**Kick-off: caged mini toy quadcopter**

We are adding a palm-sized indoor quadcopter to our toy range, for children of eight and over who are learning to fly. They will hit walls and furniture all the time, so it needs a cage. Plan for 300,000 a year. We mould and assemble in our own halls. The benches have hand presses and screwdrivers that work vertically, so pieces should go in straight from above or below.

**Size and flight**
- No more than 95 x 95 mm in plan and 75 mm high.
- No more than 25 g ready to fly, so that a hit does little harm.
- Total thrust at least 1.5 times the weight.
- 3.7 V nominal supply and 4.4 W on average in play, for 0.115 h (about 7 minutes) on a charge.
- Rotor speed at full throttle: 36,500 rpm.

**Rough use**
- Dry rooms only.
- It survives a 1 m drop onto a hard floor.
- Flying into a flat wall must not bring a rotor into contact with it.
- After a tumble it should roll back onto its feet without help.

**Charging and control**
- It charges at 5 V from any USB lead with a Micro-B plug (6.85 x 1.8 mm), within an hour. It must not fly while charging.
- 2.4 GHz radio link, good for 20 m indoors.
- All rotors stop if the link is lost or a rotor is blocked.
- A child can switch it on and off by hand, and can tell nose from tail at a glance.

**Care and safety**
- A parent can change a propeller without opening the body.
- It must pass the toy safety standards EN 71 and ASTM F963.

Materials, processes and suppliers are open. Please come back with a layout, a mass budget and a list of what still needs testing.

The designer's answer:

**1. Weight decides the flight time**

I set a mass budget of 18.5 g. Bought parts take about 10 g of it: four motors at 1.4 g, a 4 g cell, and connectors, socket and switch. My estimate from the drawn pieces is nearer 20.8 g, so I check both.

- Hover: 18.5 / 4 = 4.6 g of thrust a rotor.
- Climb: 1.5 x 20.8 / 4 = 7.8 g a rotor.
- Drop: 0.0208 kg x 9.81 x 1 m = 0.2 J, on any corner.

**2. Four rotors inside 95 mm**

The propellers are 35 mm across on a 40 mm square, which leaves 5 mm between neighbouring tips. They turn in opposite senses on the two diagonals, so a difference in torque yaws the craft.

Each propeller sits directly on a coreless 6 x 12 mm motor. A geared motor would add a gear pair and another shaft at each corner, and direct drive comes out at about the right speed:

- Speed at 0.6 A through 1.45 ohm: 48,000 x (3.7 - 0.87) / 3.7 = 36,700 rpm.
- Estimated full throttle: 9 g of thrust for 0.4 mN m. The board's limit of 0.8 A gives 0.8 x 0.74 = 0.6 mN m.
- The motor's own two sintered bushes carry the rotor. Its thrust is only 0.09 N.

The hub has a 0.73 mm square bore, 3 mm deep, on the 0.8 mm shaft. Its flats grip while its corners stay free, and it is meant to pull off by hand. The blades are PA6, which bends before it breaks, with edges 0.45 mm high so that the melt fills them.

**3. One wavy band instead of four rings**

Four full rings that just touch, 39 mm in mean diameter, need 4 x 3.14 x 39 = 490 mm of band. One outline of four lobes and four hollow waists needs about 294 mm and still lies outside every tip. It measures 40 + 2 x 21.4 = 82.8 mm across.

The band is 0.85 mm thick and 2.1 mm high. Two T-section struts a motor carry it. At blade height their ribs clear the tips by 2.3 mm.

The guard is a separate PA6 moulding. The shell that grips the motors must keep its size, so it is ABS; the guard must give, so it is nylon. A closed cup rings each pod. Its lip snaps 0.5 mm over a nib, and the body's screw then clamps its tab.

**4. A dome made of almost nothing**

A closed cap of this size, 0.85 mm thick in PP, would weigh about 13 g and choke the rotors. Four ribs, 1.9 mm wide, rise almost upright from the guard to z 42. From there they follow a sphere of 58 mm radius and meet in a small closed crown. The top is at 74.4 mm.

The height is there to roll the toy back onto its feet. A shallower dome, 64.6 mm high with an open ring on top, would sit upside down on the ring's edge up to a tilt of asin(8.3 / 54.3) = 9°. Its sphere would be centred at z 10.9, so close to the centre of mass at z 12 that the weight wouldn't turn it upright. It could also lie on two lobes and two ribs.

Split pegs snap into the guard. Each prong bends 0.3 mm over about 2.6 mm: 1.5 x 0.7 x 0.3 / 2.6² = about 5 % strain. PP takes that for a single assembly.

**5. Pods that are feet, motor mounts and wire ducts**

The lower shell ends in four pods that stand on the floor. Each grips its 6.0 mm can in a 5.92 mm bore over 2.8 mm of length. Above that the bore widens until it only guides, which keeps the pressing force down. Windows between the legs let air reach the can. The inner leg is hollow and takes the motor's leads up into the arm.

The cell lies in the belly, below the board, to keep the weight low. The board is clamped between bosses at four points. The shells' rims stay 0.1 mm apart, so the screws load the board and not the rims.

**6. Mouldings without slides**

At 300,000 a year every plastic piece is injection moulded in its own colour.

- Walls have about 1° of draft. Where steel shuts on steel to open the pods' windows, it has 3°.
- Shells and canopy are ABS, with main walls of 0.95 to 1.3 mm.
- Guard, propellers and switch slider are PA6. The dome is PP.
- The antenna is bent copper wire, the cell tape is die-cut foam, and the board is two-layer FR4.

**7. Supply, stops and wires**

- **Cell:** 0.14 Ah, a 25C type, good for 3.5 A. Full throttle takes 4 x 0.6 = 2.4 A, and the controller cuts back at 3.2 A.
- **Switch:** it joins the cell either to the controller's regulator or to the charger, so the toy can't fly while it charges. Motor current bypasses it. With it off, pull-downs hold the motors off.
- **Blocked rotor:** a shunt shows the rise in current, and the controller stops all four motors.
- **Leads:** two of 0.5 mm a motor, and five of 0.6 mm from the cell, two in parallel each way. Flat keyed plugs go in from above. Posts beside each screw keep the motor leads clear of it.
- **Bought:** motors in clockwise and anticlockwise pairs, cell with protection board, JST ACH connectors, Micro-B socket, PCM12 switch, 1.4 x 7 screws.

**8. Nose from tail**

The two front propellers are green and the rear ones black. A black canopy ends in a tongue over the nose, with a window for a light.

**Assembly**

1. Stick tape and cell into the lower shell.
2. Press in the motors, with their leads up the ducts.
3. Lay in the finished board. Two ribs allow only one way round.
4. Push in the plugs, lay the leads behind the posts, and drop the slider over the switch lever.
5. Heat-stake the canopy to the upper shell, then close the body.
6. Push the guard up the pods until it snaps, and drive four screws from below.
7. Press on the propellers, then snap in the dome foot by foot, backing each socket.

**Service:** a propeller pulls upward off its shaft and leaves between two ribs. Four screws release the guard's tabs and the shells. The lips must then be eased off their nibs.

**Check against the brief**

The savings in weight and torque required below before release are not yet in the model: it still has the unlightened mouldings and the present propellers.

- **Volume:** suited to moulding; the number of cavities is open.
- **Size:** met, 82.8 x 82.8 x 74.4 mm within 95 x 95 x 75 mm.
- **Mass:** met, at 18.5 g and at 20.8 g, against 25 g at most.
- **Thrust:** met on estimate. 36 / 20.8 = 1.7 times the weight, where 1.5 is asked; to be tested.
- **Power and flight time:** missed as drawn, and probably at the budget mass too; to be tested there. Hover at 18.5 g takes 4 x 0.213 mN m / 0.74 mN m per A, plus 0.03 A for the electronics, = 1.18 A: 4.4 W, and 0.14 / 1.18 = 0.119 h if the cell gives its whole charge. At 20.8 g it takes about 1.32 A, which gives 4.9 W and 0.106 h, a miss. Neither sum includes the motors' no-load current. At full throttle that is 0.6 - 0.4 / 0.74 = 0.06 A each; if hover needs as much, 18.5 g takes 1.42 A, or 5.3 W and 0.099 h. Before release, weight must come out of the mouldings first: 20.8 - 18.5 = 2.3 g. Which walls can give it up and still survive the drop has to be worked out. What they can't spare, a propeller that needs less torque for its thrust must save, and it must make up for the no-load current too.
- **Rotor speed:** missed on estimate at the nominal supply; to be tested. It holds only with the full 3.7 V at the motor; the shunt alone takes 2.4 x 0.01 = 0.024 V, which leaves about 36,400 rpm. A freshly charged cell gives more than 3.7 V, but not for the whole flight. The propeller's lower torque must therefore also make up for this loss and for those in the leads and MOSFETs.
- **Dry rooms:** met. The pods are open and nothing is sealed.
- **1 m drop:** to be tested, above all on the pod legs, the struts and the dome's upright ribs.
- **Flat wall:** met at rest, with the band 3.9 mm outside the tips. How far a strut bends in a hard hit is to be tested.
- **Rolling upright:** met on estimate, for a stiff cage on a hard, level floor; to be tested. The centre of mass is estimated at z 12.4 and the crown's sphere is centred at z 16.4. Upside down, the weight is therefore 16.4 - 12.4 = 4 mm above the sphere's centre and tips the toy off its crown. On two lobes and two ribs, the lobes touch the floor 41.4 mm out and 12.3 mm up from the centre of mass, and the ribs 3.93 mm further in and 17.4 mm further up. The weight then falls (12.3 x 17.4 - 41.4 x 3.93) / 17.84 = 2.9 mm outside the lobes, on the side of the feet, and the toy rolls on.
- **Charging:** the socket takes the plug, and flight is locked out while the cell charges. 0.14 / 0.26 = 0.54 h plus the final taper; the hour is to be tested.
- **Radio, 20 m:** to be tested. The antenna is trimmed on first samples.
- **Stops on lost link or blocked rotor:** to be tested in firmware.
- **Switch:** a finger reaches it from behind, under the band, but the knob stands only 0.6 mm proud; to be tested with children.
- **Nose and tail:** met, by colour and shape.
- **Vertical assembly:** met; the leads are laid in by hand.
- **Propeller change:** met in access. The grip is about 35 N, but moulding scatter could take it from 8 to 48 N. That, and whether the motor holds its shaft against such a pull, is to be tested.
- **EN 71 and ASTM F963:** to be tested. The cage keeps rotors off walls, not fingers: a hand can reach a blade from above. Low mass and the current limit reduce the harm but don't remove it. A finger bound for the switch also passes close under the rear blades. So the controller starts the rotors only on the transmitter's command and stops them once the craft has tipped over. The pack warns to keep fingers, hair and eyes away, and to stop the rotors before reaching for the switch. The hazard stays open all the same: before release, a blade's hit on a finger must be shown to do no harm, or the gaps in the cage must be narrowed.

design.py (build123d, millimetres) builds the pieces and their assembly, and ends with product, the parts list, where each made piece names the folder of its shop programs. Its other words: bodies: what moves as one, the first standing still; joins: how the copies of a body hold; joints: a tree, each at 0 in the pose drawn; holds_by: the pair that keeps a setting, or hand, or load; stops: copies that meet at the end of a range; cables: drawn only; order: each copy with the way it comes from, and how far; show: about six seconds of the product at work; set: formed after fitting; yearly: how many are made in a year; spec: the ratings, loads, sizes and flows of such a product; drives: what moves each axis; balances: it walks, flies, swims or balances. Part 1 of 2:

FILE: design.py
"""Caged mini toy quadcopter. It stands on its four motor pods, nose toward -y."""

import functools
import math

from build123d import *


# Layout. In an arm's own frame the motor stands on the origin and +x points away from the body.
MOTOR_PITCH = 40
ARM = MOTOR_PITCH / math.sqrt(2)
DRAFT, SHUT_DRAFT = 1, 3  # on walls, and where steel shuts on steel
PLAY = 0.1  # a side, between mouldings that clip together

# Coreless motor 6 x 12
MOTOR_D, MOTOR_L, MOTOR_Z = 6, 12, 3.2
MOTOR_TOP = MOTOR_Z + MOTOR_L
SHAFT_D, SHAFT_OUT, NOSE_D, NOSE_H, CAP_SINK = 0.8, 4, 2.2, 0.5, 0.4

# Both shells
BODY_HALF, ARM_HALF = 13.6, 4.75
SEAM, SEAM_GAP = 12.7, 0.1  # the shells seat on the board, not on their rims
ARM_SHOULDER = 1  # here an arm steps in to the round of its pod, so that the guard's lip can slide up it
SCREW_AT, SCREW_D, SCREW_L = 20.5, 1.4, 7  # along each arm: through guard, lower shell and board into the upper shell
SCREW_HEAD_D, SCREW_HEAD_H, SCREW_CLEAR_D, SCREW_PILOT_D = 2.7, 1.16, 1.6, 1.1

# Lower shell
LOWER_WALL, KNEE, ARM_FLOOR = 0.95, 9.7, 8.6
POD_R, POD_LEDGE = 4, 0.35
POD_BORE, POD_GRIP = 5.92, 2.8  # press fit on the 6 mm can, and its length without draft
LEG_W, WINDOW_TOP = 1.9, 7  # the legs widen upward by the shut-off draft
DUCT_W, DUCT_REACH, DUCT_Z, DUCT_ROUND = 3.05, 5, 0.2, 3.4  # the inner leg, hollow for the motor's leads
BELLY_HALF, BELLY_Z, BELLY_NOSE_R, BELLY_CORNER_R, BELLY_R = 11.5, 2, 3.4, 1.9, 1.4
VENT_W, VENT_PITCH, VENT_END, VENT_TOP = 1.9, 4.5, 9.6, 5
LAMP_NOTCH_W, LAMP_NOTCH_Z = 3.4, 11.5  # the nose light shines through it and through the canopy's window
TAIL_NOTCH_W = 1.6  # behind the tail light
LOWER_BOSS_D = 4
POST_L, POST_T, POST_AT, POST_TOP = 1.8, 0.95, (21.1, 2.4), 14.3  # a post each side of a screw: the motor's leads lie behind them
KEY_RIBS = [(1, 0), (-1, -5.8)]  # side and y of the ribs that key the board and the upper shell
KEY_T, KEY_FROM, KEY_TOP = 0.9, 11.55, 13.8

# Upper shell
UPPER_WALL, DECK, BEVEL_W, BEVEL_H = 1, 16.3, 1, 1.3
DROOP, DROOP_FROM = 1.1, 5.8  # the arms fall toward the motors
RIDGE_H, RIDGE_W, PAD_HALF_X, PAD_HALF_Y = 0.25, 1.6, 8.4, 9.3
COLLAR_R, COLLAR_TOP, COLLAR_ROUND, COLLAR_HOLE_R = 4, 17.4, 1.2, 2.1
NIB_R, NIB_W, NIB_Z, NIB_TOP = 4.6, 2.4, 13.9, 14.2  # the barb that the guard's lip snaps over, behind the lug's window
UPPER_BOSS_D, PILOT_TOP, STOP_W = 3, 15.7, 0.8
DECK_HOLE_W, DECK_HOLE_L, DECK_HOLE_Y = 10, 13, -1.5  # saves weight under the canopy

# Canopy. Side profiles are (y, z); half plans are (x, y).
CANOPY_WALL, CHEEK_WALL, TONGUE_Z, CANOPY_TOP, HOOD_ROUND = 1.1, 1.3, 10.85, 18.3, 0.7
HOOD = [(10.6, 17.2), (6, 17.55), (0, 17.8), (-6, 17.8), (-11, 17.45), (-14.8, 16.5), (-16.5, 14.9), (-17.1, 13), (-17.5, TONGUE_Z)]
HOOD_INSIDE = [(4, 16.55), (0, 16.7), (-6, 16.7), (-11, 16.4), (-14.2, 15.55), (-15.5, 14.3), (-16, 12.8), (-16.5, TONGUE_Z)]
RAIL_TOP = [(3, 17.75), (0, 17.9), (-6, 18), (-11, 17.7), (-14.9, 16.75), (-16.7, 15), (-17.3, 13), (-17.75, TONGUE_Z)]
SCOOP = [(-9, 17.8), (-11.5, 17.35), (-13.6, 16.7), (-14.7, 15.2), (-14.9, 13.6)]
PLAN_Y = [10.6, 7.3, 2, -3, -8.5, -13.7, -16.2, -18.2]
PLAN_X = {TONGUE_Z: [4.6, 6.5, 7.7, 8, 7.6, 6.4, 4.3, 2.7], DECK: [4.4, 6.3, 7.5, 7.8, 7.3, 5.7, 4.1, 2.6], CANOPY_TOP: [3.9, 5.6, 6.6, 6.7, 6, 4.7, 3.8, 2.5]}
RAIL_INNER = [(4, 3), (3.5, -6.4), (2.6, -12.9), (1.95, -16), (1.3, -18.2)]
RAIL_OUTER = [(5.2, 3), (5.05, -6), (4.35, -13), (3.7, -16), (2.7, -18.2)]
SPOILER_W, SPOILER_FROM, SPOILER_TO, SPOILER_TOP = 8.6, 9.7, 12.6, 17.45
WINDOW_W, WINDOW_SILL, WINDOW_HEAD, WINDOW_ROUND, SILL_BACK = 3.4, 11.7, 13.6, 0.5, -16.2  # in the tongue
TIP_W, TIP_T, TIP_ROUND = 5.9, 1.1, 0.55  # the tongue's end, below the cheeks
CANOPY_STUDS, STUD_D, STUD_HOLE_D = [(-2.6, 7.4), (2.6, 7.4), (0, -10.5)], 1.4, 1.6  # heat-staked under the deck
STAKE_D, STAKE_CROWN_D, STAKE_H = 2.8, 1.7, 0.8

# Guard
BAND_R, BAND_T, BAND_Z, BAND_TOP, WAIST_R = 21.4, 0.85, 22.6, 24.7, 45
STRUT_ANGLE, STRUT_W, STRUT_T, STRUT_FLARE = 53, 2.2, 0.75, 1.1
STRUT_ROOT_Z, STRUT_KNEE_Z, STRUT_BEND = 13.1, 15.7, 4.4
STRUT_RIB_W, STRUT_RIB_H = 0.75, 0.55
CUP_R, CUP_Z, CUP_SHOULDER, CUP_TOP = 5.7, 7.9, 15, 16
BOWL_FOOT_R, BOWL_TOP, BOWL_BACK = 4.7, 10.8, 1.5  # the cup's round underside, which closes behind the pod
CUP_RIM = [(-6.6, ARM_FLOOR), (-5, 9.3), (-3.6, 10.1), (1.7, 14.4)]  # side profile of the cheeks along the arm
CUP_GIVE = NIB_R - COLLAR_R - PLAY  # how far a cup moves out on its struts as its lip rides over the nib
GATE_ROOM_W, GATE_ROOM_R = 1.6, 4.5  # two grooves in the sleeve clear the shells' gate marks
TAB_ROOT, TAB_R = (-3.5, 3.9), 2  # the bowl runs out in a tab under the arm, which the shell's screw clamps
LUG_R, LUG_W, LUG_Z, LUG_TOP, LUG_ROUND, LUG_WINDOW_W, LUG_SILL = 6.9, 8.4, 9.6, 14.9, 0.4, 3.2, 11.3
SOCKET_AT, SOCKET_R, SOCKET_BACK, SOCKET_BORE_R, SOCKET_TOP, SOCKET_BLEND = 51.2, 2.1, 0.45, 1.35, 25, 1.2

# Dome
DOME_R, DOME_CENTRE, DOME_SIDE, DOME_T = 58, 16.4, 52.3, 0.85  # centred above the centre of mass, so that the toy tips off its crown
CROWN_R, CROWN_FADE, CROWN_BLEND = 5, 2.7, 0.6
RIB_W, SPINE_W, SPINE_H = 1.9, 0.9, 0.45
WEB_AT, WEB_TOP, FOOT_R, FOOT_TOP = 50.5, 44.5, 1.7, 27.3  # the ribs' upright part
PEG_Z, BARB, BARB_W, BARB_Z = 20.6, 0.3, 1.2, BAND_Z - 2 * PLAY
PEG_SLOT, PEG_SLOT_MOUTH = 1.1, 1.4  # the prongs taper, and their tips stay apart as the barbs spring in

# Propellers. Blade rows are (radius, chord, pitch angle, thickness).
HUB_R, HUB_Z, HUB_DOME_Z, BLADE_Z = 1.65, 16.2, 21.8, 20.4
HUB_BORE, HUB_BORE_L = 0.73, MOTOR_TOP + SHAFT_OUT - HUB_Z  # square: its flats grip the 0.8 mm shaft with about 35 N, and its floor stops it
BLADE = [(1, 2.7, 40, 0.8), (3, 3.8, 37, 0.8), (6, 5.2, 29, 0.8), (10, 5.2, 20, 0.75), (14, 4.3, 15, 0.75), (16.3, 3.1, 13, 0.7), (17.5, 1.5, 12, 0.6)]
BLADE_EDGE = 0.45  # thick enough for the melt to reach the edges
# Name, angle of its arm, angle of its blades, and +1 if it turns anticlockwise from above
ROTORS = [("front right", -45, 63, -1), ("rear right", 45, 156, 1), ("rear left", 135, 60, -1), ("front left", 225, 124, 1)]

# Cell 602020, 22 long with its protection board
CELL_W, CELL_L, CELL_T, CELL_BOARD_L, CELL_Y = 20, 22, 6, 3, 1.2
TAPE_W, TAPE_L, TAPE_T, TAPE_ROUND = 14, 14, 0.3, 1
TAPE_Z = BELLY_Z + LOWER_WALL
CELL_Z = TAPE_Z + TAPE_T

# Flight board
BOARD_Z, BOARD_T, BOARD_HALF, BOARD_ROUND = 11.1, 0.8, 12.3, 0.5
BOARD_TOP = BOARD_Z + BOARD_T
EAR_W, EAR_REACH, EAR_TIP_W = 6.6, 18.2, 3.6  # the narrow tip lies between the posts
LEAD_NOTCH_W, LEAD_NOTCH_AT, KEY_NOTCH_W, KEY_NOTCH_D = 3.2, (3.35, -11), 1.6, 1.2
NOSE_LIGHT, TAIL_LIGHT = (0, -11.2), (5.6, 11.3)  # side-firing, each at its notch
# JST ACH, pitch 1.2: the plug is pushed in from above and its leads leave along +x
ACH_L, ACH_H, ACH_PITCH, ACH_FLOOR, ACH_ENDS, PLUG_ENDS, PLUG_L, PLUG_LEAD_IN = 4.3, 1.4, 1.2, 0.3, 1.8, 0.4, 3.6, 0.3
MOTOR_SOCKET_AT, CELL_SOCKET, CELL_POLES = 15, (0, -7.5), 5
# USB 2.0 Micro-B receptacle: its mouth is flush with the left wall, and two legs go through the board
USB_W, USB_H, USB_L, USB_SHEET, USB_CORNER, USB_FLARE, USB_FLARE_L = 7.4, 2.35, 5.65, 0.25, 0.8, 0.25, 0.6
USB_LEG_X, USB_LEG_PITCH, USB_SLOT_L, USB_SLOT_W = 2.75 - BODY_HALF, 6.6, 1.2, 0.5
# Slide switch PCM12, and the slider that carries its lever out through the rear wall
SWITCH_W, SWITCH_L, SWITCH_H, SWITCH_TRAVEL, LEVER_W, LEVER_T, LEVER_OUT = 6.7, 2.6, 1.4, 1.5, 1.3, 0.8, 1.5
SWITCH_Y, SWITCH_PEG_PITCH, SWITCH_PEG_HOLE_D = 10.25, 3, 0.9
SLIDER_W, SLIDER_T, SLIDER_H, SLIDER_GAP = 7, 0.72, 2.1, 0.15
KNOB_W, KNOB_H, KNOB_PROUD = 3.1, 1.85, 0.6
# Quarter-wave antenna of enamelled wire, bare only at its foot. Its end reaches past the board into the front right arm, over a post
ANTENNA_D, ANTENNA_HOLE_D, ANTENNA_AT, ANTENNA_BEND, ANTENNA_END = 0.5, 0.7, (11.1, 6.45), 1.5, 10.2
ANTENNA_RISE = POST_TOP + ANTENNA_D / 2 + PLAY - BOARD_Z
ANTENNA_RUN = sum(ANTENNA_AT) - POST_AT[1] * math.sqrt(2)
MOTOR_LEAD_D, CELL_LEAD_D = 0.5, 0.6  # AWG 32 and AWG 28

UP = (Align.CENTER, Align.CENTER, Align.MIN)


def lean(height, angle=DRAFT):
    return height * math.tan(math.radians(angle))


def mirrored(profile, wider=0):
    """A whole section from its right half, given as (half width, z) from the bottom up."""
    return [(w + wider, z) for w, z in profile] + [(-w - wider, z) for w, z in reversed(profile)]


def turned(profile):
    """A solid of revolution about z from (radius, z), bottom to top."""
    with BuildPart() as solid:
        with BuildSketch(Plane.XZ):
            Polygon((0, profile[0][1]), *profile, (0, profile[-1][1]), align=None)
        revolve(axis=Axis.Z)
    return solid.part


def bar(profile, start, end):
    """A bar along x with the given half section."""
    with BuildPart() as solid:
        with BuildSketch(Plane.YZ.offset(start)):
            Polygon(*mirrored(profile), align=None)
        extrude(amount=end - start, dir=(1, 0, 0))
    return solid.part


def arm_end(profile, back):
    """A round end about z, whose sides run straight back along -x."""
    with BuildPart() as solid:
        add(turned(profile))
        split(bisect_by=Plane.YZ, keep=Keep.TOP)
        if back:
            add(bar(profile, -back, 0))
    return solid.part


def centre_block(profile):
    """The square middle of a shell, with the same edge as its arms."""
    wide = [(w + BODY_HALF - ARM_HALF, z) for w, z in profile]
    with BuildPart() as solid:
        add(bar(wide, -ARM, ARM))
        add(bar(wide, -ARM, ARM), rotation=(0, 0, 90), mode=Mode.INTERSECT)
    return solid.part


def slab(outline, half, plane=Plane.XZ):
    """A side outline, extruded to both sides."""
    with BuildPart() as solid:
        with BuildSketch(plane):
            Polygon(*outline, align=None)
        extrude(amount=half, both=True)
    return solid.part


def drafted(width, length, radius, start, end, angle=DRAFT, across=None):
    """A block with round corners that narrows from height start toward height end; across is another angle for its length."""
    inset, side_inset = (lean(abs(end - start), a) for a in (angle, across or angle))
    with BuildPart() as solid:
        add(bar([(length / 2, start), (length / 2 - side_inset, end)], -width, width))
        add(bar([(width / 2, start), (width / 2 - inset, end)], -length, length), rotation=(0, 0, 90), mode=Mode.INTERSECT)
        fillet(solid.edges().group_by(Axis.Z)[1], radius)
    return solid.part


def arm_up_to(x):
    """All of an arm on the body's side of a face across it, which is drafted both ways from x at the seam."""
    return slab([(-ARM, 0), (x - lean(SEAM), 0), (x, SEAM), (x - lean(SEAM), 2 * SEAM), (-ARM, 2 * SEAM)], 2 * ARM_HALF)


def on_arms(radius=ARM):
    return PolarLocations(radius, 4, ROTORS[0][1])


# ---------------------------------------------------------------- lower shell
def lower_section(wall=0):
    knee, half = KNEE + 0.4 * wall, ARM_HALF - wall
    at_knee = half - lean(SEAM - knee)
    return [(at_knee - (knee - ARM_FLOOR - wall), ARM_FLOOR + wall), (at_knee, knee), (half, SEAM)]


def belly(wall=0):
    with BuildPart() as tub:
        with BuildSketch(Plane.XY.offset(SEAM)):
            Rectangle(2 * (BELLY_HALF - wall), 2 * (BODY_HALF - wall))
        extrude(amount=SEAM - BELLY_Z - wall, dir=(0, 0, -1), taper=DRAFT)
        fillet(tub.edges().group_by(Axis.Z)[0].sort_by(Axis.Y)[0], BELLY_NOSE_R - wall)
        fillet([e for e in tub.edges() if e.center().Z < SEAM - 1 and abs(e.center().X) > 1 and e.center().Y > BODY_HALF - 2], BELLY_CORNER_R - wall)
        fillet([e for e in tub.faces().sort_by(Axis.Z)[0].edges() if e.center().Y > -1], BELLY_R - wall)
    return tub.part


def duct(wall=0):
    """The pod's inner leg."""
    top, reach, sides = ARM_FLOOR + LOWER_WALL, DUCT_REACH - wall, DRAFT * 0.6 if wall else SHUT_DRAFT
    with BuildPart() as leg:
        with Locations((-(reach + 1) / 2, 0)):
            add(drafted(reach - 1, DUCT_W - 2 * wall + 2 * lean(top, sides), 0.9 - wall * 0.6, top, 0, DRAFT * 0.6, sides))
        with BuildSketch(Plane.XZ) as side:
            Polygon((0, DUCT_Z + wall), (-reach - 0.1, DUCT_Z + wall), (-reach - 0.1, top), (0, top), align=None)
            fillet(side.vertices().group_by(Axis.Y)[0].sort_by(Axis.X)[0], DUCT_ROUND - wall)
        extrude(amount=DUCT_W, both=True, mode=Mode.INTERSECT)
    return leg.part


def pod_foot(radius, bottom):
    """The pod's round lower end, up to the level of the motor."""
    with BuildPart() as end:
        with BuildSketch(Plane.XZ):
            with BuildLine():
                arc = RadiusArc((math.sqrt(radius**2 - (MOTOR_Z - bottom) ** 2), bottom), (radius, MOTOR_Z), -radius)
                Polyline(arc @ 1, (0, MOTOR_Z), (0, bottom), arc @ 0)
            make_face()
        revolve(axis=Axis.Z)
    return end.part


def pod_windows():
    """The room between the legs of a pod."""
    pitch = 2 * POD_R + LEG_W - 2 * lean(WINDOW_TOP / 2 + 1, SHUT_DRAFT)
    with BuildPart() as windows:
        with GridLocations(pitch, pitch, 2, 2):
            add(drafted(2 * POD_R, 2 * POD_R, 0.5, -1, WINDOW_TOP, SHUT_DRAFT))
    return windows.part


def pod():
    """Four legs that meet under the motor, with a window between each two."""
    with BuildPart() as cage:
        waist = POD_R - lean(SEAM - MOTOR_Z, DRAFT * 0.6)
        add([pod_foot(waist, 0), turned([(waist, MOTOR_Z), (POD_R, SEAM)])])
        add(pod_windows(), mode=Mode.SUBTRACT)
        add(duct())
    return cage.part


def pod_room():
    with BuildPart() as room:
        add(pod_foot(POD_BORE / 2 - POD_LEDGE, LOWER_WALL))
        bore, grip, floor = POD_BORE / 2, MOTOR_Z + POD_GRIP, ARM_FLOOR + LOWER_WALL
        clear = MOTOR_D / 2 + PLAY / 2  # above the arm's floor the pod only guides the can
        add(turned([(bore, MOTOR_Z), (bore, grip), (bore + lean(floor - grip, DRAFT * 0.6), floor - 0.6), (clear, floor - 0.4),
                    (clear + lean(SEAM - floor, DRAFT * 0.6), SEAM - 0.4), (clear + 0.2, SEAM)]))
        with BuildPart():  # lead-in at the arm's floor
            add(turned([(clear - 0.1, floor - 0.4), (clear + 0.2, floor)]))
            add(arm_up_to(0), mode=Mode.INTERSECT)
        add(duct(LOWER_WALL))
    return room.part


def lever_slot():
    """Room for the slider's knob, through the rear wall."""
    with BuildPart() as slot:
        with Locations((0, BODY_HALF, BOARD_TOP)):
            Box(KNOB_W + SWITCH_TRAVEL + 0.6, 2.4, KNOB_H + SLIDER_GAP + 0.2, align=UP)
    return slot.part


def charge_port():
    """Room for the mouth of the USB socket, through the left wall."""
    with BuildPart() as port:
        with Locations((-BODY_HALF, 0, BOARD_TOP + USB_H / 2)):
            Box(2.6, USB_W + 2 * (USB_FLARE + PLAY), USB_H + 2 * (USB_FLARE + PLAY))
    return port.part


def light_notches():
    """Room in the rim before the nose light and behind the tail light."""
    with BuildPart() as notches:
        with Locations((0, -BODY_HALF, LAMP_NOTCH_Z)):
            Box(LAMP_NOTCH_W, 2.4, SEAM - LAMP_NOTCH_Z, align=UP)
        with Locations((TAIL_LIGHT[0], BODY_HALF, LAMP_NOTCH_Z)):
            Box(TAIL_NOTCH_W, 2.4, SEAM - LAMP_NOTCH_Z, align=UP)
    return notches.part


def screw_boss():
    """The seat of the board, between two posts. They locate the board's ear, and hold the motor's leads off the screw."""
    along, across = POST_AT
    with BuildPart() as posts:
        with Locations((along - SCREW_AT, 0)), GridLocations(0, 2 * across, 1, 2):
            add(drafted(POST_L, POST_T + lean(POST_TOP - ARM_FLOOR, DRAFT * 0.6), 0.35, ARM_FLOOR + 0.4, POST_TOP, DRAFT * 0.6))
        chamfer(posts.edges().group_by(Axis.Z)[-1], 0.2)
    with BuildPart() as boss:
        add(turned([(LOWER_BOSS_D / 2, ARM_FLOOR + 0.4), (LOWER_BOSS_D / 2 - lean(BOARD_Z - ARM_FLOOR), BOARD_Z)]))
        with Locations((along - SCREW_AT, 0, 0)):
            add(drafted(POST_L - 0.4, 2 * across, 0.1, ARM_FLOOR + 0.4, BOARD_Z))
        add(posts.part)
    return boss.part


def lower_arm(wall=0):
    with BuildPart() as arm:
        add(bar(lower_section(wall), -ARM, ARM) if wall else arm_end(lower_section(), ARM))
        add(arm_up_to(ARM_SHOULDER - wall), mode=Mode.INTERSECT)
    return arm.part


@functools.cache
def lower_room():
    """All that is hollow in the lower shell and open to the top."""
    with BuildPart() as room:
        add(centre_block(lower_section(LOWER_WALL)))
        add(belly(LOWER_WALL))
        with on_arms():
            add(lower_arm(LOWER_WALL))
            add(pod_room())
        add([lever_slot(), charge_port(), light_notches()])
    return room.part


def key_rib():
    upper_inside = BODY_HALF - UPPER_WALL - PLAY
    outline = [(KEY_FROM - 0.1, ARM_FLOOR + 0.4), (BODY_HALF - 1.1, ARM_FLOOR + 0.4), (BODY_HALF - 0.5, KNEE), (BODY_HALF - 0.5, SEAM), (upper_inside, SEAM),
               (upper_inside, KEY_TOP - 0.5), (upper_inside - 0.3, KEY_TOP), (KEY_FROM + 0.3, KEY_TOP), (KEY_FROM, KEY_TOP - 0.5)]
    with BuildPart() as rib:
        add(slab(outline, KEY_T))
        add(bar([(KEY_T / 2 + lean(KEY_TOP - ARM_FLOOR), ARM_FLOOR), (KEY_T / 2, KEY_TOP)], 0, ARM), mode=Mode.INTERSECT)
    return rib.part


@functools.cache
def make_lower_shell():
    with BuildPart() as shell:
        add(centre_block(lower_section()))
        add(belly())
        with on_arms():
            add(lower_arm())
        add([place * pod() for place in on_arms()])
        add(lower_room(), mode=Mode.SUBTRACT)
        with Locations(*[Location((0, y, 0), (0, 0, 90 - 90 * side)) for side, y in KEY_RIBS]):
            add(key_rib())
        with on_arms(SCREW_AT):
            add(screw_boss())
            add(turned([(SCREW_CLEAR_D / 2 + 0.25, ARM_FLOOR), (SCREW_CLEAR_D / 2, ARM_FLOOR + 0.3), (SCREW_CLEAR_D / 2, BOARD_Z)]), mode=Mode.SUBTRACT)
        # Vents under the nose
        with Locations((0, -BODY_HALF)), GridLocations(VENT_PITCH, 0, 3, 1):
            add(drafted(VENT_W, 2 * (BODY_HALF - VENT_END), 0.4, BELLY_Z - 0.5, VENT_TOP), mode=Mode.SUBTRACT)
    return shell.part


# ---------------------------------------------------------------- upper shell
def upper_section(wall=0, drop=0):
    rim, knee, top = SEAM + SEAM_GAP, DECK - BEVEL_H - drop - wall / 3, DECK - drop - wall
    at_knee = ARM_HALF - wall - lean(knee - rim)
    return [(ARM_HALF - wall, rim), (at_knee, knee), (at_knee - (top - knee) * BEVEL_W / BEVEL_H, top)]


def upper_arm(wall=0):
    with BuildPart() as arm:
        for x, drop in ((-ARM, 0), (-DROOP_FROM, 0), (0, DROOP)):
            with BuildSketch(Plane.YZ.offset(x)):
                Polygon(*mirrored(upper_section(wall, drop)), align=None)
        loft(ruled=True)
    return arm.part


def collar_room():
    bore = MOTOR_D / 2 + PLAY
    with BuildPart() as room:
        add(turned([(bore, SEAM + SEAM_GAP), (bore - lean(COLLAR_TOP - 1.5 - SEAM, DRAFT * 0.8), COLLAR_TOP - 1.5), (bore - 0.5, COLLAR_TOP - UPPER_WALL)]))
        # Four stops over the rim of the can
        with Locations((0, 0, MOTOR_TOP + 2 * PLAY)), PolarLocations(COLLAR_HOLE_R + 0.05, 4, 45):
            Box(2, STOP_W, 2, align=(Align.MIN, Align.CENTER, Align.MIN), mode=Mode.SUBTRACT)
    return room.part


@functools.cache
def upper_room():
    """All that is hollow in the upper shell and open to the bottom."""
    with BuildPart() as room:
        add(centre_block(upper_section(UPPER_WALL)))
        with on_arms():
            add(upper_arm(UPPER_WALL))
            add(collar_room())
        add([lever_slot(), charge_port()])
    return room.part


def half_plan(points, z):
    """A face symmetric about x = 0, whose right side is a spline through the points."""
    with BuildSketch(Plane.XY.offset(z)) as face:
        with BuildLine():
            right = Spline(*points)
            left = Spline(*[(-x, y) for x, y in points])
            Line(right @ 0, left @ 0)
            Line(right @ 1, left @ 1)
        make_face()
    return face.sketch


def canopy_plan(z, inset=0):
    return half_plan([(x - inset, y) for x, y in zip(PLAN_X[z], PLAN_Y)], z)


@functools.cache
def make_upper_shell():
    with BuildPart() as ridges:
        with BuildSketch(Plane.XY.offset(DECK)):
            Rectangle(2 * PAD_HALF_X, 2 * PAD_HALF_Y)
        extrude(amount=RIDGE_H)
        fall = DROOP * (DROOP_FROM - COLLAR_R + 0.5) / DROOP_FROM
        ridge = slab([(-ARM, DECK), (-ARM, DECK + RIDGE_H), (-DROOP_FROM, DECK + RIDGE_H), (0.5 - COLLAR_R, DECK + RIDGE_H - fall), (0.5 - COLLAR_R, DECK - 0.7), (-DROOP_FROM, DECK)], RIDGE_W / 2)
        with on_arms():
            add(ridge)
        extrude(canopy_plan(DECK, -PLAY), amount=1, dir=(0, 0, 1), mode=Mode.SUBTRACT)  # the canopy's seat
    with BuildPart() as end:
        add(arm_end(upper_section(0, DROOP), 0))
        add(arm_up_to(ARM_SHOULDER), mode=Mode.INTERSECT)
        add(turned([(COLLAR_R, SEAM + SEAM_GAP), (COLLAR_R, NIB_TOP), (COLLAR_R - lean(COLLAR_TOP - NIB_TOP), COLLAR_TOP)]))
        fillet(end.edges().group_by(Axis.Z)[-1], COLLAR_ROUND)
        with BuildPart():  # the nib, with a ramp underneath
            add(turned([(COLLAR_R, SEAM + SEAM_GAP), (NIB_R, NIB_Z), (NIB_R, NIB_TOP)]))
            add(bar([(NIB_W / 2, SEAM), (NIB_W / 2, NIB_TOP)], 0, 2 * NIB_R), mode=Mode.INTERSECT)
    with BuildPart() as shell:
        add(centre_block(upper_section()))
        with on_arms():
            add(upper_arm())
            add(end.part)
        add(ridges.part)
        add(upper_room(), mode=Mode.SUBTRACT)
        with on_arms(SCREW_AT):
            add(turned([(UPPER_BOSS_D / 2, BOARD_TOP), (UPPER_BOSS_D / 2 + lean(DECK - BOARD_TOP), DECK - 0.5)]))
            add(turned([(SCREW_PILOT_D / 2 + 0.2, BOARD_TOP), (SCREW_PILOT_D / 2, BOARD_TOP + 0.3), (SCREW_PILOT_D / 2, PILOT_TOP)]), mode=Mode.SUBTRACT)
        with BuildSketch(Plane.XY.offset(COLLAR_TOP)):
            with on_arms():
                Circle(COLLAR_HOLE_R)
            with Locations((0, DECK_HOLE_Y)):
                RectangleRounded(DECK_HOLE_W, DECK_HOLE_L, 2)
            with Locations(*CANOPY_STUDS):
                Circle(STUD_HOLE_D / 2)
        extrude(amount=DECK - UPPER_WALL - COLLAR_TOP, mode=Mode.SUBTRACT)
    return shell.part


# ---------------------------------------------------------------- canopy
def under(profile, *corners):
    """A block across the canopy, bounded by a curved side profile and straight lines through the corners."""
    with BuildPart() as block:
        with BuildSketch(Plane.YZ):
            with BuildLine():
                Spline(*profile)
                Polyline(profile[-1], *corners, profile[0])
            make_face()
        extrude(amount=BODY_HALF, both=True)
    return block.part


def strip(points, wider=0, taper=0):
    """An upright block on a half plan; with taper it widens upward."""
    with BuildPart() as block:
        loft([half_plan([(x + wider + lean(z - DECK, taper), y) for x, y in points], z) for z in (TONGUE_Z - 1, CANOPY_TOP + 1)], ruled=True)
    return block.part


def nose_step():
    """Side outline of the corner of the shells that the canopy wraps round."""
    face = -BODY_HALF - PLAY
    return [(face - lean(DECK - BEVEL_H - TONGUE_Z, SHUT_DRAFT), TONGUE_Z), (face, DECK - BEVEL_H), (face + BEVEL_W, DECK)]


@functools.cache
def canopy_room():
    """All that is hollow under the canopy."""
    with BuildPart() as room:
        loft([canopy_plan(z, CHEEK_WALL) for z in PLAN_X], ruled=True)
        add(under(HOOD_INSIDE, (HOOD_INSIDE[0][0], TONGUE_Z)), mode=Mode.INTERSECT)
        with BuildPart(mode=Mode.SUBTRACT):  # the wall behind the scoop, which carries the front stud
            back = CANOPY_STUDS[-1][1] + STUD_HOLE_D / 2 + PLAY
            add(strip(RAIL_INNER, CANOPY_WALL, DRAFT))
            add(slab([(PLAN_Y[-1], TONGUE_Z), (back, TONGUE_Z), (back, CANOPY_TOP), (PLAN_Y[-1], CANOPY_TOP)], BODY_HALF, Plane.YZ), mode=Mode.INTERSECT)
        add(slab([*nose_step(), (ARM, DECK), (ARM, TONGUE_Z)], BODY_HALF, Plane.YZ))
        # The window for the nose light, open from below
        add(slab([(SILL_BACK, TONGUE_Z), (SILL_BACK + 0.2, WINDOW_HEAD), (-BODY_HALF, WINDOW_HEAD), (-BODY_HALF, TONGUE_Z)], WINDOW_W / 2, Plane.YZ))
    return room.part


def between_rails():
    """The strip between the rails, down to the window's sill."""
    with BuildPart() as gap:
        add(strip(RAIL_INNER, 0, DRAFT))
        split(bisect_by=Plane.XY.offset(WINDOW_SILL), keep=Keep.TOP)
        fillet([e for e in gap.edges().group_by(Axis.Z)[0] if abs(e.center().X) > 1], WINDOW_ROUND)
    return gap.part


@functools.cache
def canopy_skin():
    with BuildPart() as rails:
        add(strip(RAIL_OUTER, 0, -DRAFT))
        add(under(RAIL_TOP, (RAIL_TOP[0][0], TONGUE_Z)), mode=Mode.INTERSECT)
    with BuildPart() as canopy:
        loft([canopy_plan(z) for z in PLAN_X], ruled=True)
        add(under(HOOD, (HOOD[0][0], TONGUE_Z)), mode=Mode.INTERSECT)
        hood = [e for face in canopy.faces() if face.center().Z > DECK + 1 and face.area > BODY_HALF**2 / 2 for e in face.edges()]
        fillet([e for e in hood if abs(e.center().X) > 3], HOOD_ROUND)
        with BuildPart():
            add(rails.part)
            add(between_rails(), mode=Mode.SUBTRACT)
        with BuildPart(mode=Mode.SUBTRACT):  # the scoop
            add(between_rails())
            add(under(SCOOP, (SCOOP[-1][0] - 0.1, TONGUE_Z), (-ARM, TONGUE_Z), (-ARM, CANOPY_TOP), (SCOOP[0][0], CANOPY_TOP)), mode=Mode.INTERSECT)
        add(canopy_room(), mode=Mode.SUBTRACT)
        with BuildSketch(Plane.XZ.offset(-RAIL_TOP[-1][0])) as tip:
            with Locations((0, TONGUE_Z)):
                Rectangle(TIP_W, TIP_ROUND + 0.05, align=(Align.CENTER, Align.MAX))
            fillet(tip.vertices().group_by(Axis.Y)[0], TIP_ROUND)
        extrude(amount=-TIP_T)
        with BuildSketch(Plane.XY.offset(DECK)):
            with Locations((0, (SPOILER_FROM + SPOILER_TO) / 2)):
                RectangleRounded(SPOILER_W, SPOILER_TO - SPOILER_FROM, 0.4)
        extrude(amount=SPOILER_TOP - DECK, taper=2 * DRAFT)
    return canopy.part


def make_canopy():
    underside = DECK - UPPER_WALL
    with BuildPart() as canopy:
        add(canopy_skin())
        with Locations(*CANOPY_STUDS):
            add(turned([(STAKE_CROWN_D / 2, underside - STAKE_H), (STAKE_D / 2, underside), (STUD_D / 2, underside), (STUD_D / 2, DECK)]))
    return canopy.part


# ---------------------------------------------------------------- guard
def band_outline(inset=0):
    """Four lobes round the propellers, joined by hollow waists."""
    half, lobe = MOTOR_PITCH / 2, BAND_R - inset
    turn = math.degrees(math.asin(half / (BAND_R + WAIST_R)))
    on_lobe = lambda angle: Vector(half, half) + Vector(lobe, 0).rotate(Axis.Z, angle)
    with BuildSketch(Plane.XY.offset(BAND_Z)) as outline:
        with BuildLine():
            for quarter in range(0, 360, 90):
                start, middle, end = (on_lobe(a).rotate(Axis.Z, quarter) for a in (-turn, 45, 90 + turn))
                ThreePointArc(start, middle, end)
                RadiusArc(end, start.rotate(Axis.Z, 90), WAIST_R + inset)
        make_face()
    return outline.sketch


def strut_line(out=0):
    """The inner face of a strut as (radius, z), or a line so far outside it: root, knee and top."""
    top = BAND_R - BAND_T - 0.1 + out
    knee = (top - lean(BAND_Z - STRUT_KNEE_Z, 2.5), STRUT_KNEE_Z - out * 0.85)
    return [(CUP_R - 0.5, STRUT_ROOT_Z - 0.2 - out), knee, (top, BAND_Z)]


def strut():
    """A flat that sweeps up from the cup to the band, with a rib along its inside."""
    inside, outside, crest = strut_line(), strut_line(STRUT_T), strut_line(-STRUT_RIB_H)
    with BuildPart() as piece:
        with BuildSketch(Plane.XZ):
            with BuildLine():
                FilletPolyline(*inside, radius=STRUT_BEND)
                FilletPolyline(*outside, radius=STRUT_BEND + STRUT_T)
                Line(inside[0], outside[0])
                Line(inside[-1], outside[-1])
            make_face()
        extrude(amount=STRUT_W, both=True)
        with BuildSketch(Plane.YZ):
            with BuildLine():
                half = STRUT_W / 2
                side = Polyline((0, CUP_Z), (half - lean(BAND_Z - CUP_Z, DRAFT * 0.6), CUP_Z), (half, BAND_Z - STRUT_FLARE))
                flare = RadiusArc(side @ 1, (half + STRUT_FLARE * 0.7, BAND_Z), STRUT_FLARE * 1.1)
                Line(flare @ 1, (0, BAND_Z))
                mirror(about=Plane.YZ)
            make_face()
        extrude(amount=2 * BAND_R, dir=(1, 0, 0), mode=Mode.INTERSECT)
        buried = strut_line(STRUT_T / 2)
        with BuildSketch(Plane.XZ):
            with BuildLine():
                FilletPolyline(*crest, radius=STRUT_BEND - STRUT_RIB_H)
                FilletPolyline(*buried, radius=STRUT_BEND + STRUT_T / 2)
                Line(crest[0], buried[0])
                Polyline(crest[-1], (crest[-1][0] + 0.2, BAND_TOP - 0.8), (buried[-1][0], BAND_TOP - 0.2), buried[-1])
            make_face()
        extrude(amount=STRUT_RIB_W / 2, both=True)
    return piece.part


def cup_seat():
    """The inner half of a cup, open to the top: it follows the arm's side, the bevel under it and its floor."""
    half, end = ARM_HALF + PLAY, ARM_SHOULDER + PLAY
    with BuildPart() as room:
        add(arm_end([(half - 0.05 - (KNEE - ARM_FLOOR), ARM_FLOOR), (half - 0.05, KNEE), (half + 0.1, CUP_TOP + 1)], ARM / 2))
        add(slab([(-ARM, ARM_FLOOR), (end, ARM_FLOOR), (end + lean(CUP_TOP - CUP_Z, SHUT_DRAFT), CUP_TOP + 1), (-ARM, CUP_TOP + 1)], CUP_R), mode=Mode.INTERSECT)
    return room.part


def cup_bore():
    """All that is hollow in a cup and open to the bottom: the sleeve round the pod, the slot for its duct, and a channel for the nib."""
    half, lip = COLLAR_R + PLAY, NIB_TOP + PLAY
    with BuildPart() as room:
        add(arm_end([(half + lean(lip - CUP_Z), CUP_Z), (half, lip)], CUP_GIVE / 2))
        mirror(about=Plane.YZ.offset(-CUP_GIVE / 2))
        with Locations((-(DUCT_REACH + CUP_GIVE + PLAY) / 2, 0)):
            add(drafted(DUCT_REACH + CUP_GIVE + PLAY, DUCT_W + 2 * (lean(ARM_FLOOR, SHUT_DRAFT) + PLAY), 0.9, CUP_Z, KNEE))
        add(cup_seat(), mode=Mode.SUBTRACT)
        with PolarLocations(GATE_ROOM_R - 0.5, 2, -45, 180):
            add(drafted(1 + 2 * lean(lip - CUP_Z, DRAFT * 0.6), GATE_ROOM_W + 2 * lean(lip - CUP_Z, DRAFT * 0.6), 0.4, CUP_Z, lip, DRAFT * 0.6))
        with BuildPart():
            add(bar([(LUG_WINDOW_W / 2 + 0.1, CUP_Z), (LUG_WINDOW_W / 2 - 0.1, lip)], POD_R - 1, LUG_R))
            add(slab([(0, CUP_Z), (CUP_R + 0.25, CUP_Z), (CUP_R - 0.1, lip), (0, lip)], CUP_R), mode=Mode.INTERSECT)
    return room.part


def lug_window():
    with BuildPart() as window:
        add(bar([(LUG_WINDOW_W / 2, LUG_SILL), (LUG_WINDOW_W / 2 + 0.2, CUP_TOP + 1)], CUP_R - 0.4, LUG_R + 1))
    return window.part


def bowl():
    """The outside of a cup, before its rim is cut."""
    with BuildPart() as solid:
        with BuildSketch(Plane.YZ):
            with BuildLine():
                belly_line = TangentArc((CUP_R - lean(STRUT_ROOT_Z - BOWL_TOP), BOWL_TOP), (BOWL_FOOT_R, CUP_Z), tangent=(-lean(1), -1))
                Polyline(belly_line @ 0, (CUP_R, STRUT_ROOT_Z), (CUP_R - 0.1, CUP_SHOULDER), (ARM_HALF + 0.2, CUP_TOP - 0.3), (COLLAR_R, CUP_TOP), (0, CUP_TOP), (0, CUP_Z), belly_line @ 1)
            make_face()
        revolve(axis=-Axis.Z, revolution_arc=180)
        extrude(solid.faces().filter_by(Plane.YZ), amount=BOWL_BACK / 2)
        mirror(about=Plane.YZ.offset(-BOWL_BACK / 2))
    return solid.part


def lug():
    top, foot = (lean(abs(z - STRUT_ROOT_Z), 2 * DRAFT) for z in (LUG_TOP, LUG_Z))
    with BuildPart() as block:
        add(turned([(LUG_R - foot, LUG_Z), (LUG_R, STRUT_ROOT_Z), (LUG_R - top, LUG_TOP)]), rotation=(0, 0, 180))
        add(bar([(LUG_W / 2 - foot, LUG_Z), (LUG_W / 2, STRUT_ROOT_Z), (LUG_W / 2 - top, LUG_TOP)], POD_R - 1, LUG_R + 1), mode=Mode.INTERSECT)
        fillet([e for e in block.edges() if e.center().X > CUP_R - 1 and e.bounding_box().size.Z > 1], 1.5 * LUG_ROUND)
        fillet([e for e in block.edges().group_by(Axis.Z)[-1] if e.center().X > POD_R], LUG_ROUND)
    return block.part


def cup():
    """A closed ring round the pod. The arm lies in its bowl, its lip is over the nib, and its tab is under the screw's head."""
    screw, (root, wide) = SCREW_AT - ARM, TAB_ROOT
    with BuildPart() as piece:
        add(bowl())
        add(slab([(CUP_RIM[0][0], CUP_Z), (LUG_R, CUP_Z), (LUG_R, CUP_TOP), (CUP_RIM[-1][0] + 0.4, CUP_TOP), *reversed(CUP_RIM)], CUP_R + 1), mode=Mode.INTERSECT)
        add(lug())
        with BuildSketch(Plane.XY.offset(CUP_Z)):
            Polygon((root, wide), (screw, TAB_R), (screw, -TAB_R), (root, -wide), align=None)
            with Locations((screw, 0)):
                Circle(TAB_R)
                Circle(SCREW_CLEAR_D / 2, mode=Mode.SUBTRACT)
        extrude(amount=ARM_FLOOR - CUP_Z)
        add([cup_seat(), cup_bore(), lug_window()], mode=Mode.SUBTRACT)
        add(turned([(COLLAR_R + PLAY, NIB_TOP + PLAY), (COLLAR_R + PLAY, CUP_TOP - 0.5), (COLLAR_R + 0.35, CUP_TOP)]), mode=Mode.SUBTRACT)
    return piece.part


def socket_blends():
    """Fillets between a socket and the outside of the band."""
    socket = (SOCKET_AT - ARM, 0)
    with BuildPart() as blends:
        with BuildSketch(Plane.XY.offset(BAND_Z)) as plan:
            Circle(BAND_R - 0.1)
            with Locations(socket):
                Circle(SOCKET_R - 0.15)
            fillet([v for v in plan.vertices() if abs(v.Y) > 0.5], SOCKET_BLEND)
            Circle(BAND_R - BAND_T / 2, mode=Mode.SUBTRACT)
            with Locations(socket):
                Circle(2 * SOCKET_R, mode=Mode.INTERSECT)
        extrude(amount=BAND_TOP - BAND_Z - 0.3)
    return blends.part


@functools.cache
def make_guard():
    with BuildPart() as corner:
        with PolarLocations(0, 2, -STRUT_ANGLE, 4 * STRUT_ANGLE):
            add(strut())
        add([cup(), socket_blends()])
    with BuildPart() as guard:
        extrude(band_outline() - band_outline(BAND_T), amount=BAND_TOP - BAND_Z, dir=(0, 0, 1))
        fillet(guard.edges().group_by(Axis.Z)[-1], 0.25)
        with on_arms():
            add(corner.part)
        with BuildSketch(Plane.XY.offset(BAND_Z)):
            with on_arms(SOCKET_AT - SOCKET_BACK / 2):
                SlotCenterToCenter(SOCKET_BACK, 2 * SOCKET_R)
        extrude(amount=SOCKET_TOP - BAND_Z, taper=DRAFT)
        with on_arms(SOCKET_AT):
            add(turned([(SOCKET_BORE_R, BAND_Z), (SOCKET_BORE_R, SOCKET_TOP - 0.4), (SOCKET_BORE_R + 0.2, SOCKET_TOP)]), mode=Mode.SUBTRACT)
    return guard.part


# ---------------------------------------------------------------- dome
def on_sphere(radius, reach):
    return (reach, DOME_CENTRE + math.sqrt(radius**2 - reach**2))


def dome_solid(radius, side):
    """A cap of the dome's sphere on the plane of the feet. Its side is cut off upright, with draft, at the second radius."""
    reach = side - 0.3
    with BuildPart() as cap:
        with BuildSketch(Plane.XZ):
            with BuildLine():
                arc = ThreePointArc(on_sphere(radius, 0), on_sphere(radius, reach / 2), on_sphere(radius, reach))
                Polyline(arc @ 1, (side, SOCKET_TOP), (0, SOCKET_TOP), arc @ 0)
            make_face()
        revolve(axis=Axis.Z)
    return cap.part


def barb_flutes():
    """Room above the two barbs of a foot, through which the mould forms their tops."""
    catch, flat = BARB_Z, SOCKET_BORE_R - 0.17  # the flutes run up through the shoulder
    with BuildPart() as flutes:
        add(slab([(-BARB_W / 2, catch), (BARB_W / 2, catch), (BARB_W / 2 + 0.15, FOOT_TOP + 1), (-BARB_W / 2 - 0.15, FOOT_TOP + 1)], SOCKET_R))
        add(bar([(flat + 0.04, catch), (flat - 0.02, FOOT_TOP + 1)], -FOOT_R, FOOT_R), mode=Mode.SUBTRACT)
    return flutes.part


def peg_slot():
    """The gap between two prongs. Its round root lies blind in the shoulder."""
    with BuildPart() as slot:
        with BuildSketch(Plane.YZ):
            Polygon(*mirrored([(PEG_SLOT_MOUTH / 2, PEG_Z), (PEG_SLOT / 2, SOCKET_TOP)]), align=None)
            with Locations((0, SOCKET_TOP)):
                Circle(PEG_SLOT / 2)
        extrude(amount=SOCKET_BORE_R - PLAY, both=True)
    return slot.part


def foot():
    """A shoulder on a peg with two barbs."""
    peg, catch = SOCKET_BORE_R - PLAY, BARB_Z
    with BuildPart() as barbs:  # each has the bore's own curve, so that its corners bend no further than its middle
        with Locations((0, BARB)):
            add(turned([(peg - BARB - 0.15, PEG_Z), (SOCKET_BORE_R, catch - 0.2), (SOCKET_BORE_R, catch)]))
        add(slab([(-BARB_W / 2, PEG_Z), (BARB_W / 2, PEG_Z), (BARB_W / 2, catch), (-BARB_W / 2, catch)], SOCKET_R), mode=Mode.INTERSECT)
        split(bisect_by=Plane.XZ, keep=Keep.BOTTOM)
        mirror(about=Plane.XZ)
    with BuildPart() as piece:
        add(turned([(FOOT_R, SOCKET_TOP), (FOOT_R - 0.05, FOOT_TOP)]))
        fillet(piece.edges().group_by(Axis.Z)[-1], 0.4)
        add(turned([(peg - 0.12, PEG_Z), (peg - 0.05, PEG_Z + 0.4), (peg, SOCKET_TOP)]))
        add(barbs.part)
        add(barb_flutes(), mode=Mode.SUBTRACT)
    return piece.part


@functools.cache
def make_dome():
    top = DOME_CENTRE + DOME_R + 1
    rib_section = [(RIB_W / 2 + 0.22, SOCKET_TOP), (RIB_W / 2 + 0.03, WEB_TOP), (RIB_W / 2, top)]
    with BuildPart() as frame:
        with PolarLocations(0, 2, 45, 180):
            add(bar(rib_section, -DOME_R, DOME_R))
        with Locations((0, 0, WEB_TOP + 1)):
            Cylinder(CROWN_R, top - WEB_TOP - 1, align=UP)
        upright = [e for e in frame.edges() if e.bounding_box().size.Z > CROWN_R and e.center().Z > WEB_TOP + 1]
        fillet([e for e in upright if math.hypot(e.center().X, e.center().Y) < CROWN_R + 1 and abs(e.center().Y) > 1], CROWN_BLEND)
    with BuildPart() as spine:
        with BuildSketch(Plane.XZ):
            with Locations((0, DOME_CENTRE)):
                Circle(DOME_R - DOME_T / 2)
                Circle(DOME_R - DOME_T - SPINE_H, mode=Mode.SUBTRACT)
            fade, full = on_sphere(DOME_R - DOME_T + 0.05, CROWN_FADE), on_sphere(DOME_R - DOME_T - SPINE_H - 0.1, CROWN_R)  # it runs out under the crown
            Polygon(fade, full, (full[0], SOCKET_TOP), (WEB_AT, SOCKET_TOP), (WEB_AT, top), (fade[0], top), align=None, mode=Mode.INTERSECT)
        extrude(amount=SPINE_W / 2, both=True)
    with BuildPart() as dome:
        add(dome_solid(DOME_R, DOME_SIDE))
        add(dome_solid(DOME_R - DOME_T, WEB_AT), mode=Mode.SUBTRACT)
        add(frame.part, mode=Mode.INTERSECT)
        with on_arms(0):
            add(spine.part)
        with on_arms(SOCKET_AT):
            add(foot())
            add(peg_slot(), mode=Mode.SUBTRACT)
    return dome.part


# ---------------------------------------------------------------- propellers
def chord_ends(chord, pitch, hand):
    """Trailing and leading edge of a blade's underside as (y, z), from the foot of the hub."""
    y, z = hand * chord / 2 * math.cos(math.radians(pitch)), chord / 2 * math.sin(math.radians(pitch))
    return (-y, BLADE_Z - HUB_Z - z), (y, BLADE_Z - HUB_Z + z)

@functools.cache
def propeller(hand):
    with BuildPart() as blade:
        for radius, chord, pitch, thickness in BLADE:
            trailing, leading = chord_ends(chord, pitch, hand)
            with BuildSketch(Plane.YZ.offset(radius)):
                with BuildLine():
                    land = Polyline((trailing[0], trailing[1] + BLADE_EDGE), trailing, leading, (leading[0], leading[1] + BLADE_EDGE))
                    ThreePointArc(land @ 1, (0, BLADE_Z - HUB_Z + thickness / math.cos(math.radians(pitch))), land @ 0)
                make_face()
        loft()
    with BuildPart() as prop:
        height, waist = HUB_DOME_Z - HUB_Z, HUB_BORE_L - 0.3
        with BuildSketch(Plane.XZ):
            with BuildLine():
                Polyline((0, height + HUB_R), (0, 0), (HUB_R - lean(waist, 2 * DRAFT), 0), (HUB_R, waist), (HUB_R, height))
                CenterArc((0, height), HUB_R, 0, 90)
            make_face()
        revolve(axis=Axis.Z)
        with BuildSketch():
            RectangleRounded(HUB_BORE, HUB_BORE, 0.1)
        extrude(amount=HUB_BORE_L, mode=Mode.SUBTRACT)
        add(turned([(SHAFT_D / 2 + 0.2, 0), (HUB_BORE / 2 - 0.05, 0.4)]), mode=Mode.SUBTRACT)  # lead-in
        with PolarLocations(0, 2):
            add(blade.part)
    return prop.part


def make_propeller_ccw():
    return propeller(1)


def make_propeller_cw():
    return propeller(-1)


# ---------------------------------------------------------------- slider, board, antenna and tape
def slider_fork():
    """Room for the switch's lever, open to the bottom and the back."""
    with BuildPart() as fork:
        Box(LEVER_W + 0.06, 2 * LEVER_OUT, (SWITCH_H + LEVER_T) / 2 - SLIDER_GAP + 0.05, align=UP)
    return fork.part


def make_switch_slider():
    reach = BODY_HALF + KNOB_PROUD - SWITCH_Y - SWITCH_L / 2 - SLIDER_GAP
    with BuildPart() as slider:
        with BuildSketch() as knob:
            Rectangle(KNOB_W, reach, align=(Align.CENTER, Align.MIN))
            fillet(knob.vertices().group_by(Axis.Y)[-1], 0.4)
        extrude(amount=KNOB_H)
        Box(SLIDER_W, SLIDER_T, SLIDER_H, align=(Align.CENTER, Align.MIN, Align.MIN))
        add(slider_fork(), mode=Mode.SUBTRACT)
    return slider.part


def board_outline():
    with BuildSketch() as outline:
        Rectangle(2 * BOARD_HALF, 2 * BOARD_HALF)
        with PolarLocations(0, 2, 45, 180):
            Rectangle(2 * EAR_REACH, EAR_W)
            SlotCenterToCenter(2 * SCREW_AT, EAR_TIP_W)
        with Locations((0, LEAD_NOTCH_AT[1])), GridLocations(2 * LEAD_NOTCH_AT[0], 0, 2, 1):
            Rectangle(LEAD_NOTCH_W, 2, align=(Align.CENTER, Align.MAX), mode=Mode.SUBTRACT)
        with Locations(*[(side * BOARD_HALF, y) for side, y in KEY_RIBS]):
            Rectangle(2 * KEY_NOTCH_D, KEY_NOTCH_W, mode=Mode.SUBTRACT)
        fillet([v for v in outline.vertices() if math.hypot(v.X, v.Y) < SCREW_AT], BOARD_ROUND)
    return outline.sketch


def make_flight_board():
    with BuildPart() as board:
        extrude(board_outline(), amount=BOARD_T)
        with Locations((0, 0, BOARD_T)):
            with on_arms(SCREW_AT):
                Hole(SCREW_CLEAR_D / 2)
            with Locations(ANTENNA_AT):
                Hole(ANTENNA_HOLE_D / 2)
            with Locations((0, SWITCH_Y)), GridLocations(SWITCH_PEG_PITCH, 0, 2, 1):
                Hole(SWITCH_PEG_HOLE_D / 2)
        with BuildSketch():
            with Locations((USB_LEG_X, 0)), GridLocations(0, USB_LEG_PITCH, 1, 2):
                SlotOverall(USB_SLOT_L, USB_SLOT_W)
        extrude(amount=BOARD_T, mode=Mode.SUBTRACT)
    return board.part


def make_antenna():
    knee = Vector(0, -ANTENNA_RUN, ANTENNA_RISE)
    with BuildPart() as wire:
        with BuildLine():
            FilletPolyline((0, 0, 0), (0, 0, ANTENNA_RISE), knee, knee + Vector(ANTENNA_END, 0).rotate(Axis.Z, ROTORS[0][1]), radius=ANTENNA_BEND)
        with BuildSketch():
            Circle(ANTENNA_D / 2)
        sweep()
    return wire.part


def make_cell_tape():
    with BuildPart() as tape:
        with BuildSketch():
            RectangleRounded(TAPE_W, TAPE_L, TAPE_ROUND)
        extrude(amount=TAPE_T)
    return tape.part


# ---------------------------------------------------------------- bought parts
def make_motor_can():
    with BuildPart() as can:
        with Locations((0, 0, -MOTOR_L)):
            Cylinder(MOTOR_D / 2, MOTOR_L, align=UP)
        fillet(can.edges().group_by(Axis.Z)[-1], 0.4)
        Cylinder(NOSE_D / 2, NOSE_H, align=UP)
        with Locations((0, 0, -MOTOR_L)):
            Cylinder(MOTOR_D / 2 - 0.5, CAP_SINK, align=UP, mode=Mode.SUBTRACT)  # the brush cap lies inside the rim
        with Locations((0, 0, NOSE_H)):
            Hole(SHAFT_D / 2 + 0.03, MOTOR_L - 1.5)
    return can.part


def make_motor_shaft():
    with BuildPart() as shaft:
        with Locations((0, 0, 3 - MOTOR_L)):
            Cylinder(SHAFT_D / 2, SHAFT_OUT + MOTOR_L - 3, align=UP)
        chamfer(shaft.edges().group_by(Axis.Z)[-1], 0.1)
    return shaft.part


def make_cell():
    with BuildPart() as cell:
        with Locations((0, CELL_BOARD_L / 2, 0)):
            Box(CELL_W, CELL_L - CELL_BOARD_L, CELL_T, align=UP)
        fillet(cell.edges(), 1)
    return cell.part


def make_cell_protection():
    with BuildPart() as board:
        with Locations((0, (CELL_BOARD_L - CELL_L) / 2, 1)):
            Box(CELL_W - 2, CELL_BOARD_L, CELL_T - 2, align=UP)
        fillet(board.faces().sort_by(Axis.Y)[0].edges(), 0.5)
    return board.part


def ach_socket(poles):
    pocket = poles * ACH_PITCH + PLUG_ENDS - 0.04
    with BuildPart() as socket:
        Box(ACH_L, poles * ACH_PITCH + ACH_ENDS, ACH_H, align=UP)
        add(bar([(pocket / 2, ACH_FLOOR), (pocket / 2, ACH_H - PLUG_LEAD_IN), (pocket / 2 + PLUG_LEAD_IN, ACH_H)], ACH_L / 2 - PLUG_L, ACH_L), mode=Mode.SUBTRACT)
        with Locations((ACH_L / 2 - 1, pocket / 2, ACH_FLOOR)):
            Box(0.9, 0.85, ACH_H, align=UP, mode=Mode.SUBTRACT)  # keyway
    return socket.part


def ach_plug(poles):
    wide = poles * ACH_PITCH + PLUG_ENDS
    with BuildPart() as plug:
        with Locations((ACH_L / 2, 0, ACH_FLOOR)):
            Box(PLUG_L, wide, ACH_H - ACH_FLOOR, align=(Align.MAX, Align.CENTER, Align.MIN))
        chamfer(plug.edges().group_by(Axis.Z)[0], PLUG_LEAD_IN / 2)
        with Locations((ACH_L / 2 - 1, wide / 2, ACH_FLOOR)):
            Box(0.8, 0.7, ACH_H - ACH_FLOOR, align=UP)  # key
    return plug.part


def make_lead_socket():
    return ach_socket(2)


def make_lead_plug():
    return ach_plug(2)


def make_cell_socket():
    return ach_socket(CELL_POLES)


def make_cell_plug():
    return ach_plug(CELL_POLES)


def usb_section(x, grown):
    """The shell of a Micro-B receptacle, with its two lower corners cut off."""
    with BuildSketch(Plane.YZ.offset(x)) as section:
        with Locations((0, USB_H / 2)):
            Rectangle(USB_W + 2 * grown, USB_H + 2 * grown)
        chamfer(section.vertices().group_by(Axis.Y)[0], USB_CORNER + grown / 2)
    return section.sketch


def make_charging_socket():
    """Its mouth lies on x = 0 and takes a 6.85 x 1.8 plug."""
    with BuildPart() as socket:
        extrude(usb_section(USB_FLARE_L, 0), amount=USB_L - USB_FLARE_L, dir=(1, 0, 0))
        loft([usb_section(0, USB_FLARE), usb_section(USB_FLARE_L, 0)])
        extrude(usb_section(0, -USB_SHEET), amount=USB_L - 1.5, dir=(1, 0, 0), mode=Mode.SUBTRACT)
        loft([usb_section(0, USB_FLARE / 4), usb_section(USB_FLARE_L, -USB_SHEET)], mode=Mode.SUBTRACT)
        with Locations((USB_L - 1, 0, USB_H * 0.65)):
            Box(3.2, 5, 0.6, align=(Align.MAX, Align.CENTER, Align.CENTER))  # tongue
        with Locations((BODY_HALF + USB_LEG_X, 0, -BOARD_T)), GridLocations(0, USB_LEG_PITCH, 1, 2):
            Box(USB_SLOT_L / 2, USB_SHEET, BOARD_T + USB_CORNER - USB_SHEET, align=UP)
    return socket.part


def make_switch_body():
    with BuildPart() as body:
        Box(SWITCH_W, SWITCH_L, SWITCH_H, align=UP)
        with Locations((0, SWITCH_L / 2, SWITCH_H / 2)):
            Box(LEVER_W + SWITCH_TRAVEL, 2 * 1.6, LEVER_T + 0.06, mode=Mode.SUBTRACT)
    return body.part


def make_switch_lever():
    with BuildPart() as lever:
        with Locations((-SWITCH_TRAVEL / 2, SWITCH_L / 2 - 1.55, SWITCH_H / 2)):
            Box(LEVER_W, LEVER_OUT + 1.55, LEVER_T, align=(Align.CENTER, Align.MIN, Align.CENTER))
    return lever.part


def make_screw():
    with BuildPart() as screw:
        add(turned([(0.15, -SCREW_L), (SCREW_D / 2, 1.12 - SCREW_L), (SCREW_D / 2, 0), (SCREW_HEAD_D / 2, 0), (SCREW_HEAD_D / 2, 0.67), (0.95, SCREW_HEAD_H)]))
        with Locations((0, 0, SCREW_HEAD_H)), PolarLocations(0, 2, 0, 180):
            Box(1.4, 0.35, 1.4, mode=Mode.SUBTRACT)
    return screw.part


# ---------------------------------------------------------------- places
def arm_place(angle, radius, z):
    return Rot(0, 0, angle) * Pos(radius, 0, z)


def propeller_place(index):
    _, arm, blades, _ = ROTORS[index]
    return arm_place(arm, ARM, HUB_Z) * Rot(0, 0, blades - arm)


ARM_ANGLES = [arm for _, arm, _, _ in ROTORS]
MOTOR_PLACES = [arm_place(a, ARM, MOTOR_TOP) for a in ARM_ANGLES]
SOCKET_PLACES = [arm_place(a, MOTOR_SOCKET_AT, BOARD_TOP) for a in ARM_ANGLES]
CELL_SOCKET_PLACE = Location((*CELL_SOCKET, BOARD_TOP), (0, 0, -90))
SWITCH_PLACE = Pos(0, SWITCH_Y, BOARD_TOP)
SLIDER_PLACE = SWITCH_PLACE * Pos(-SWITCH_TRAVEL / 2, SWITCH_L / 2 + SLIDER_GAP, SLIDER_GAP)
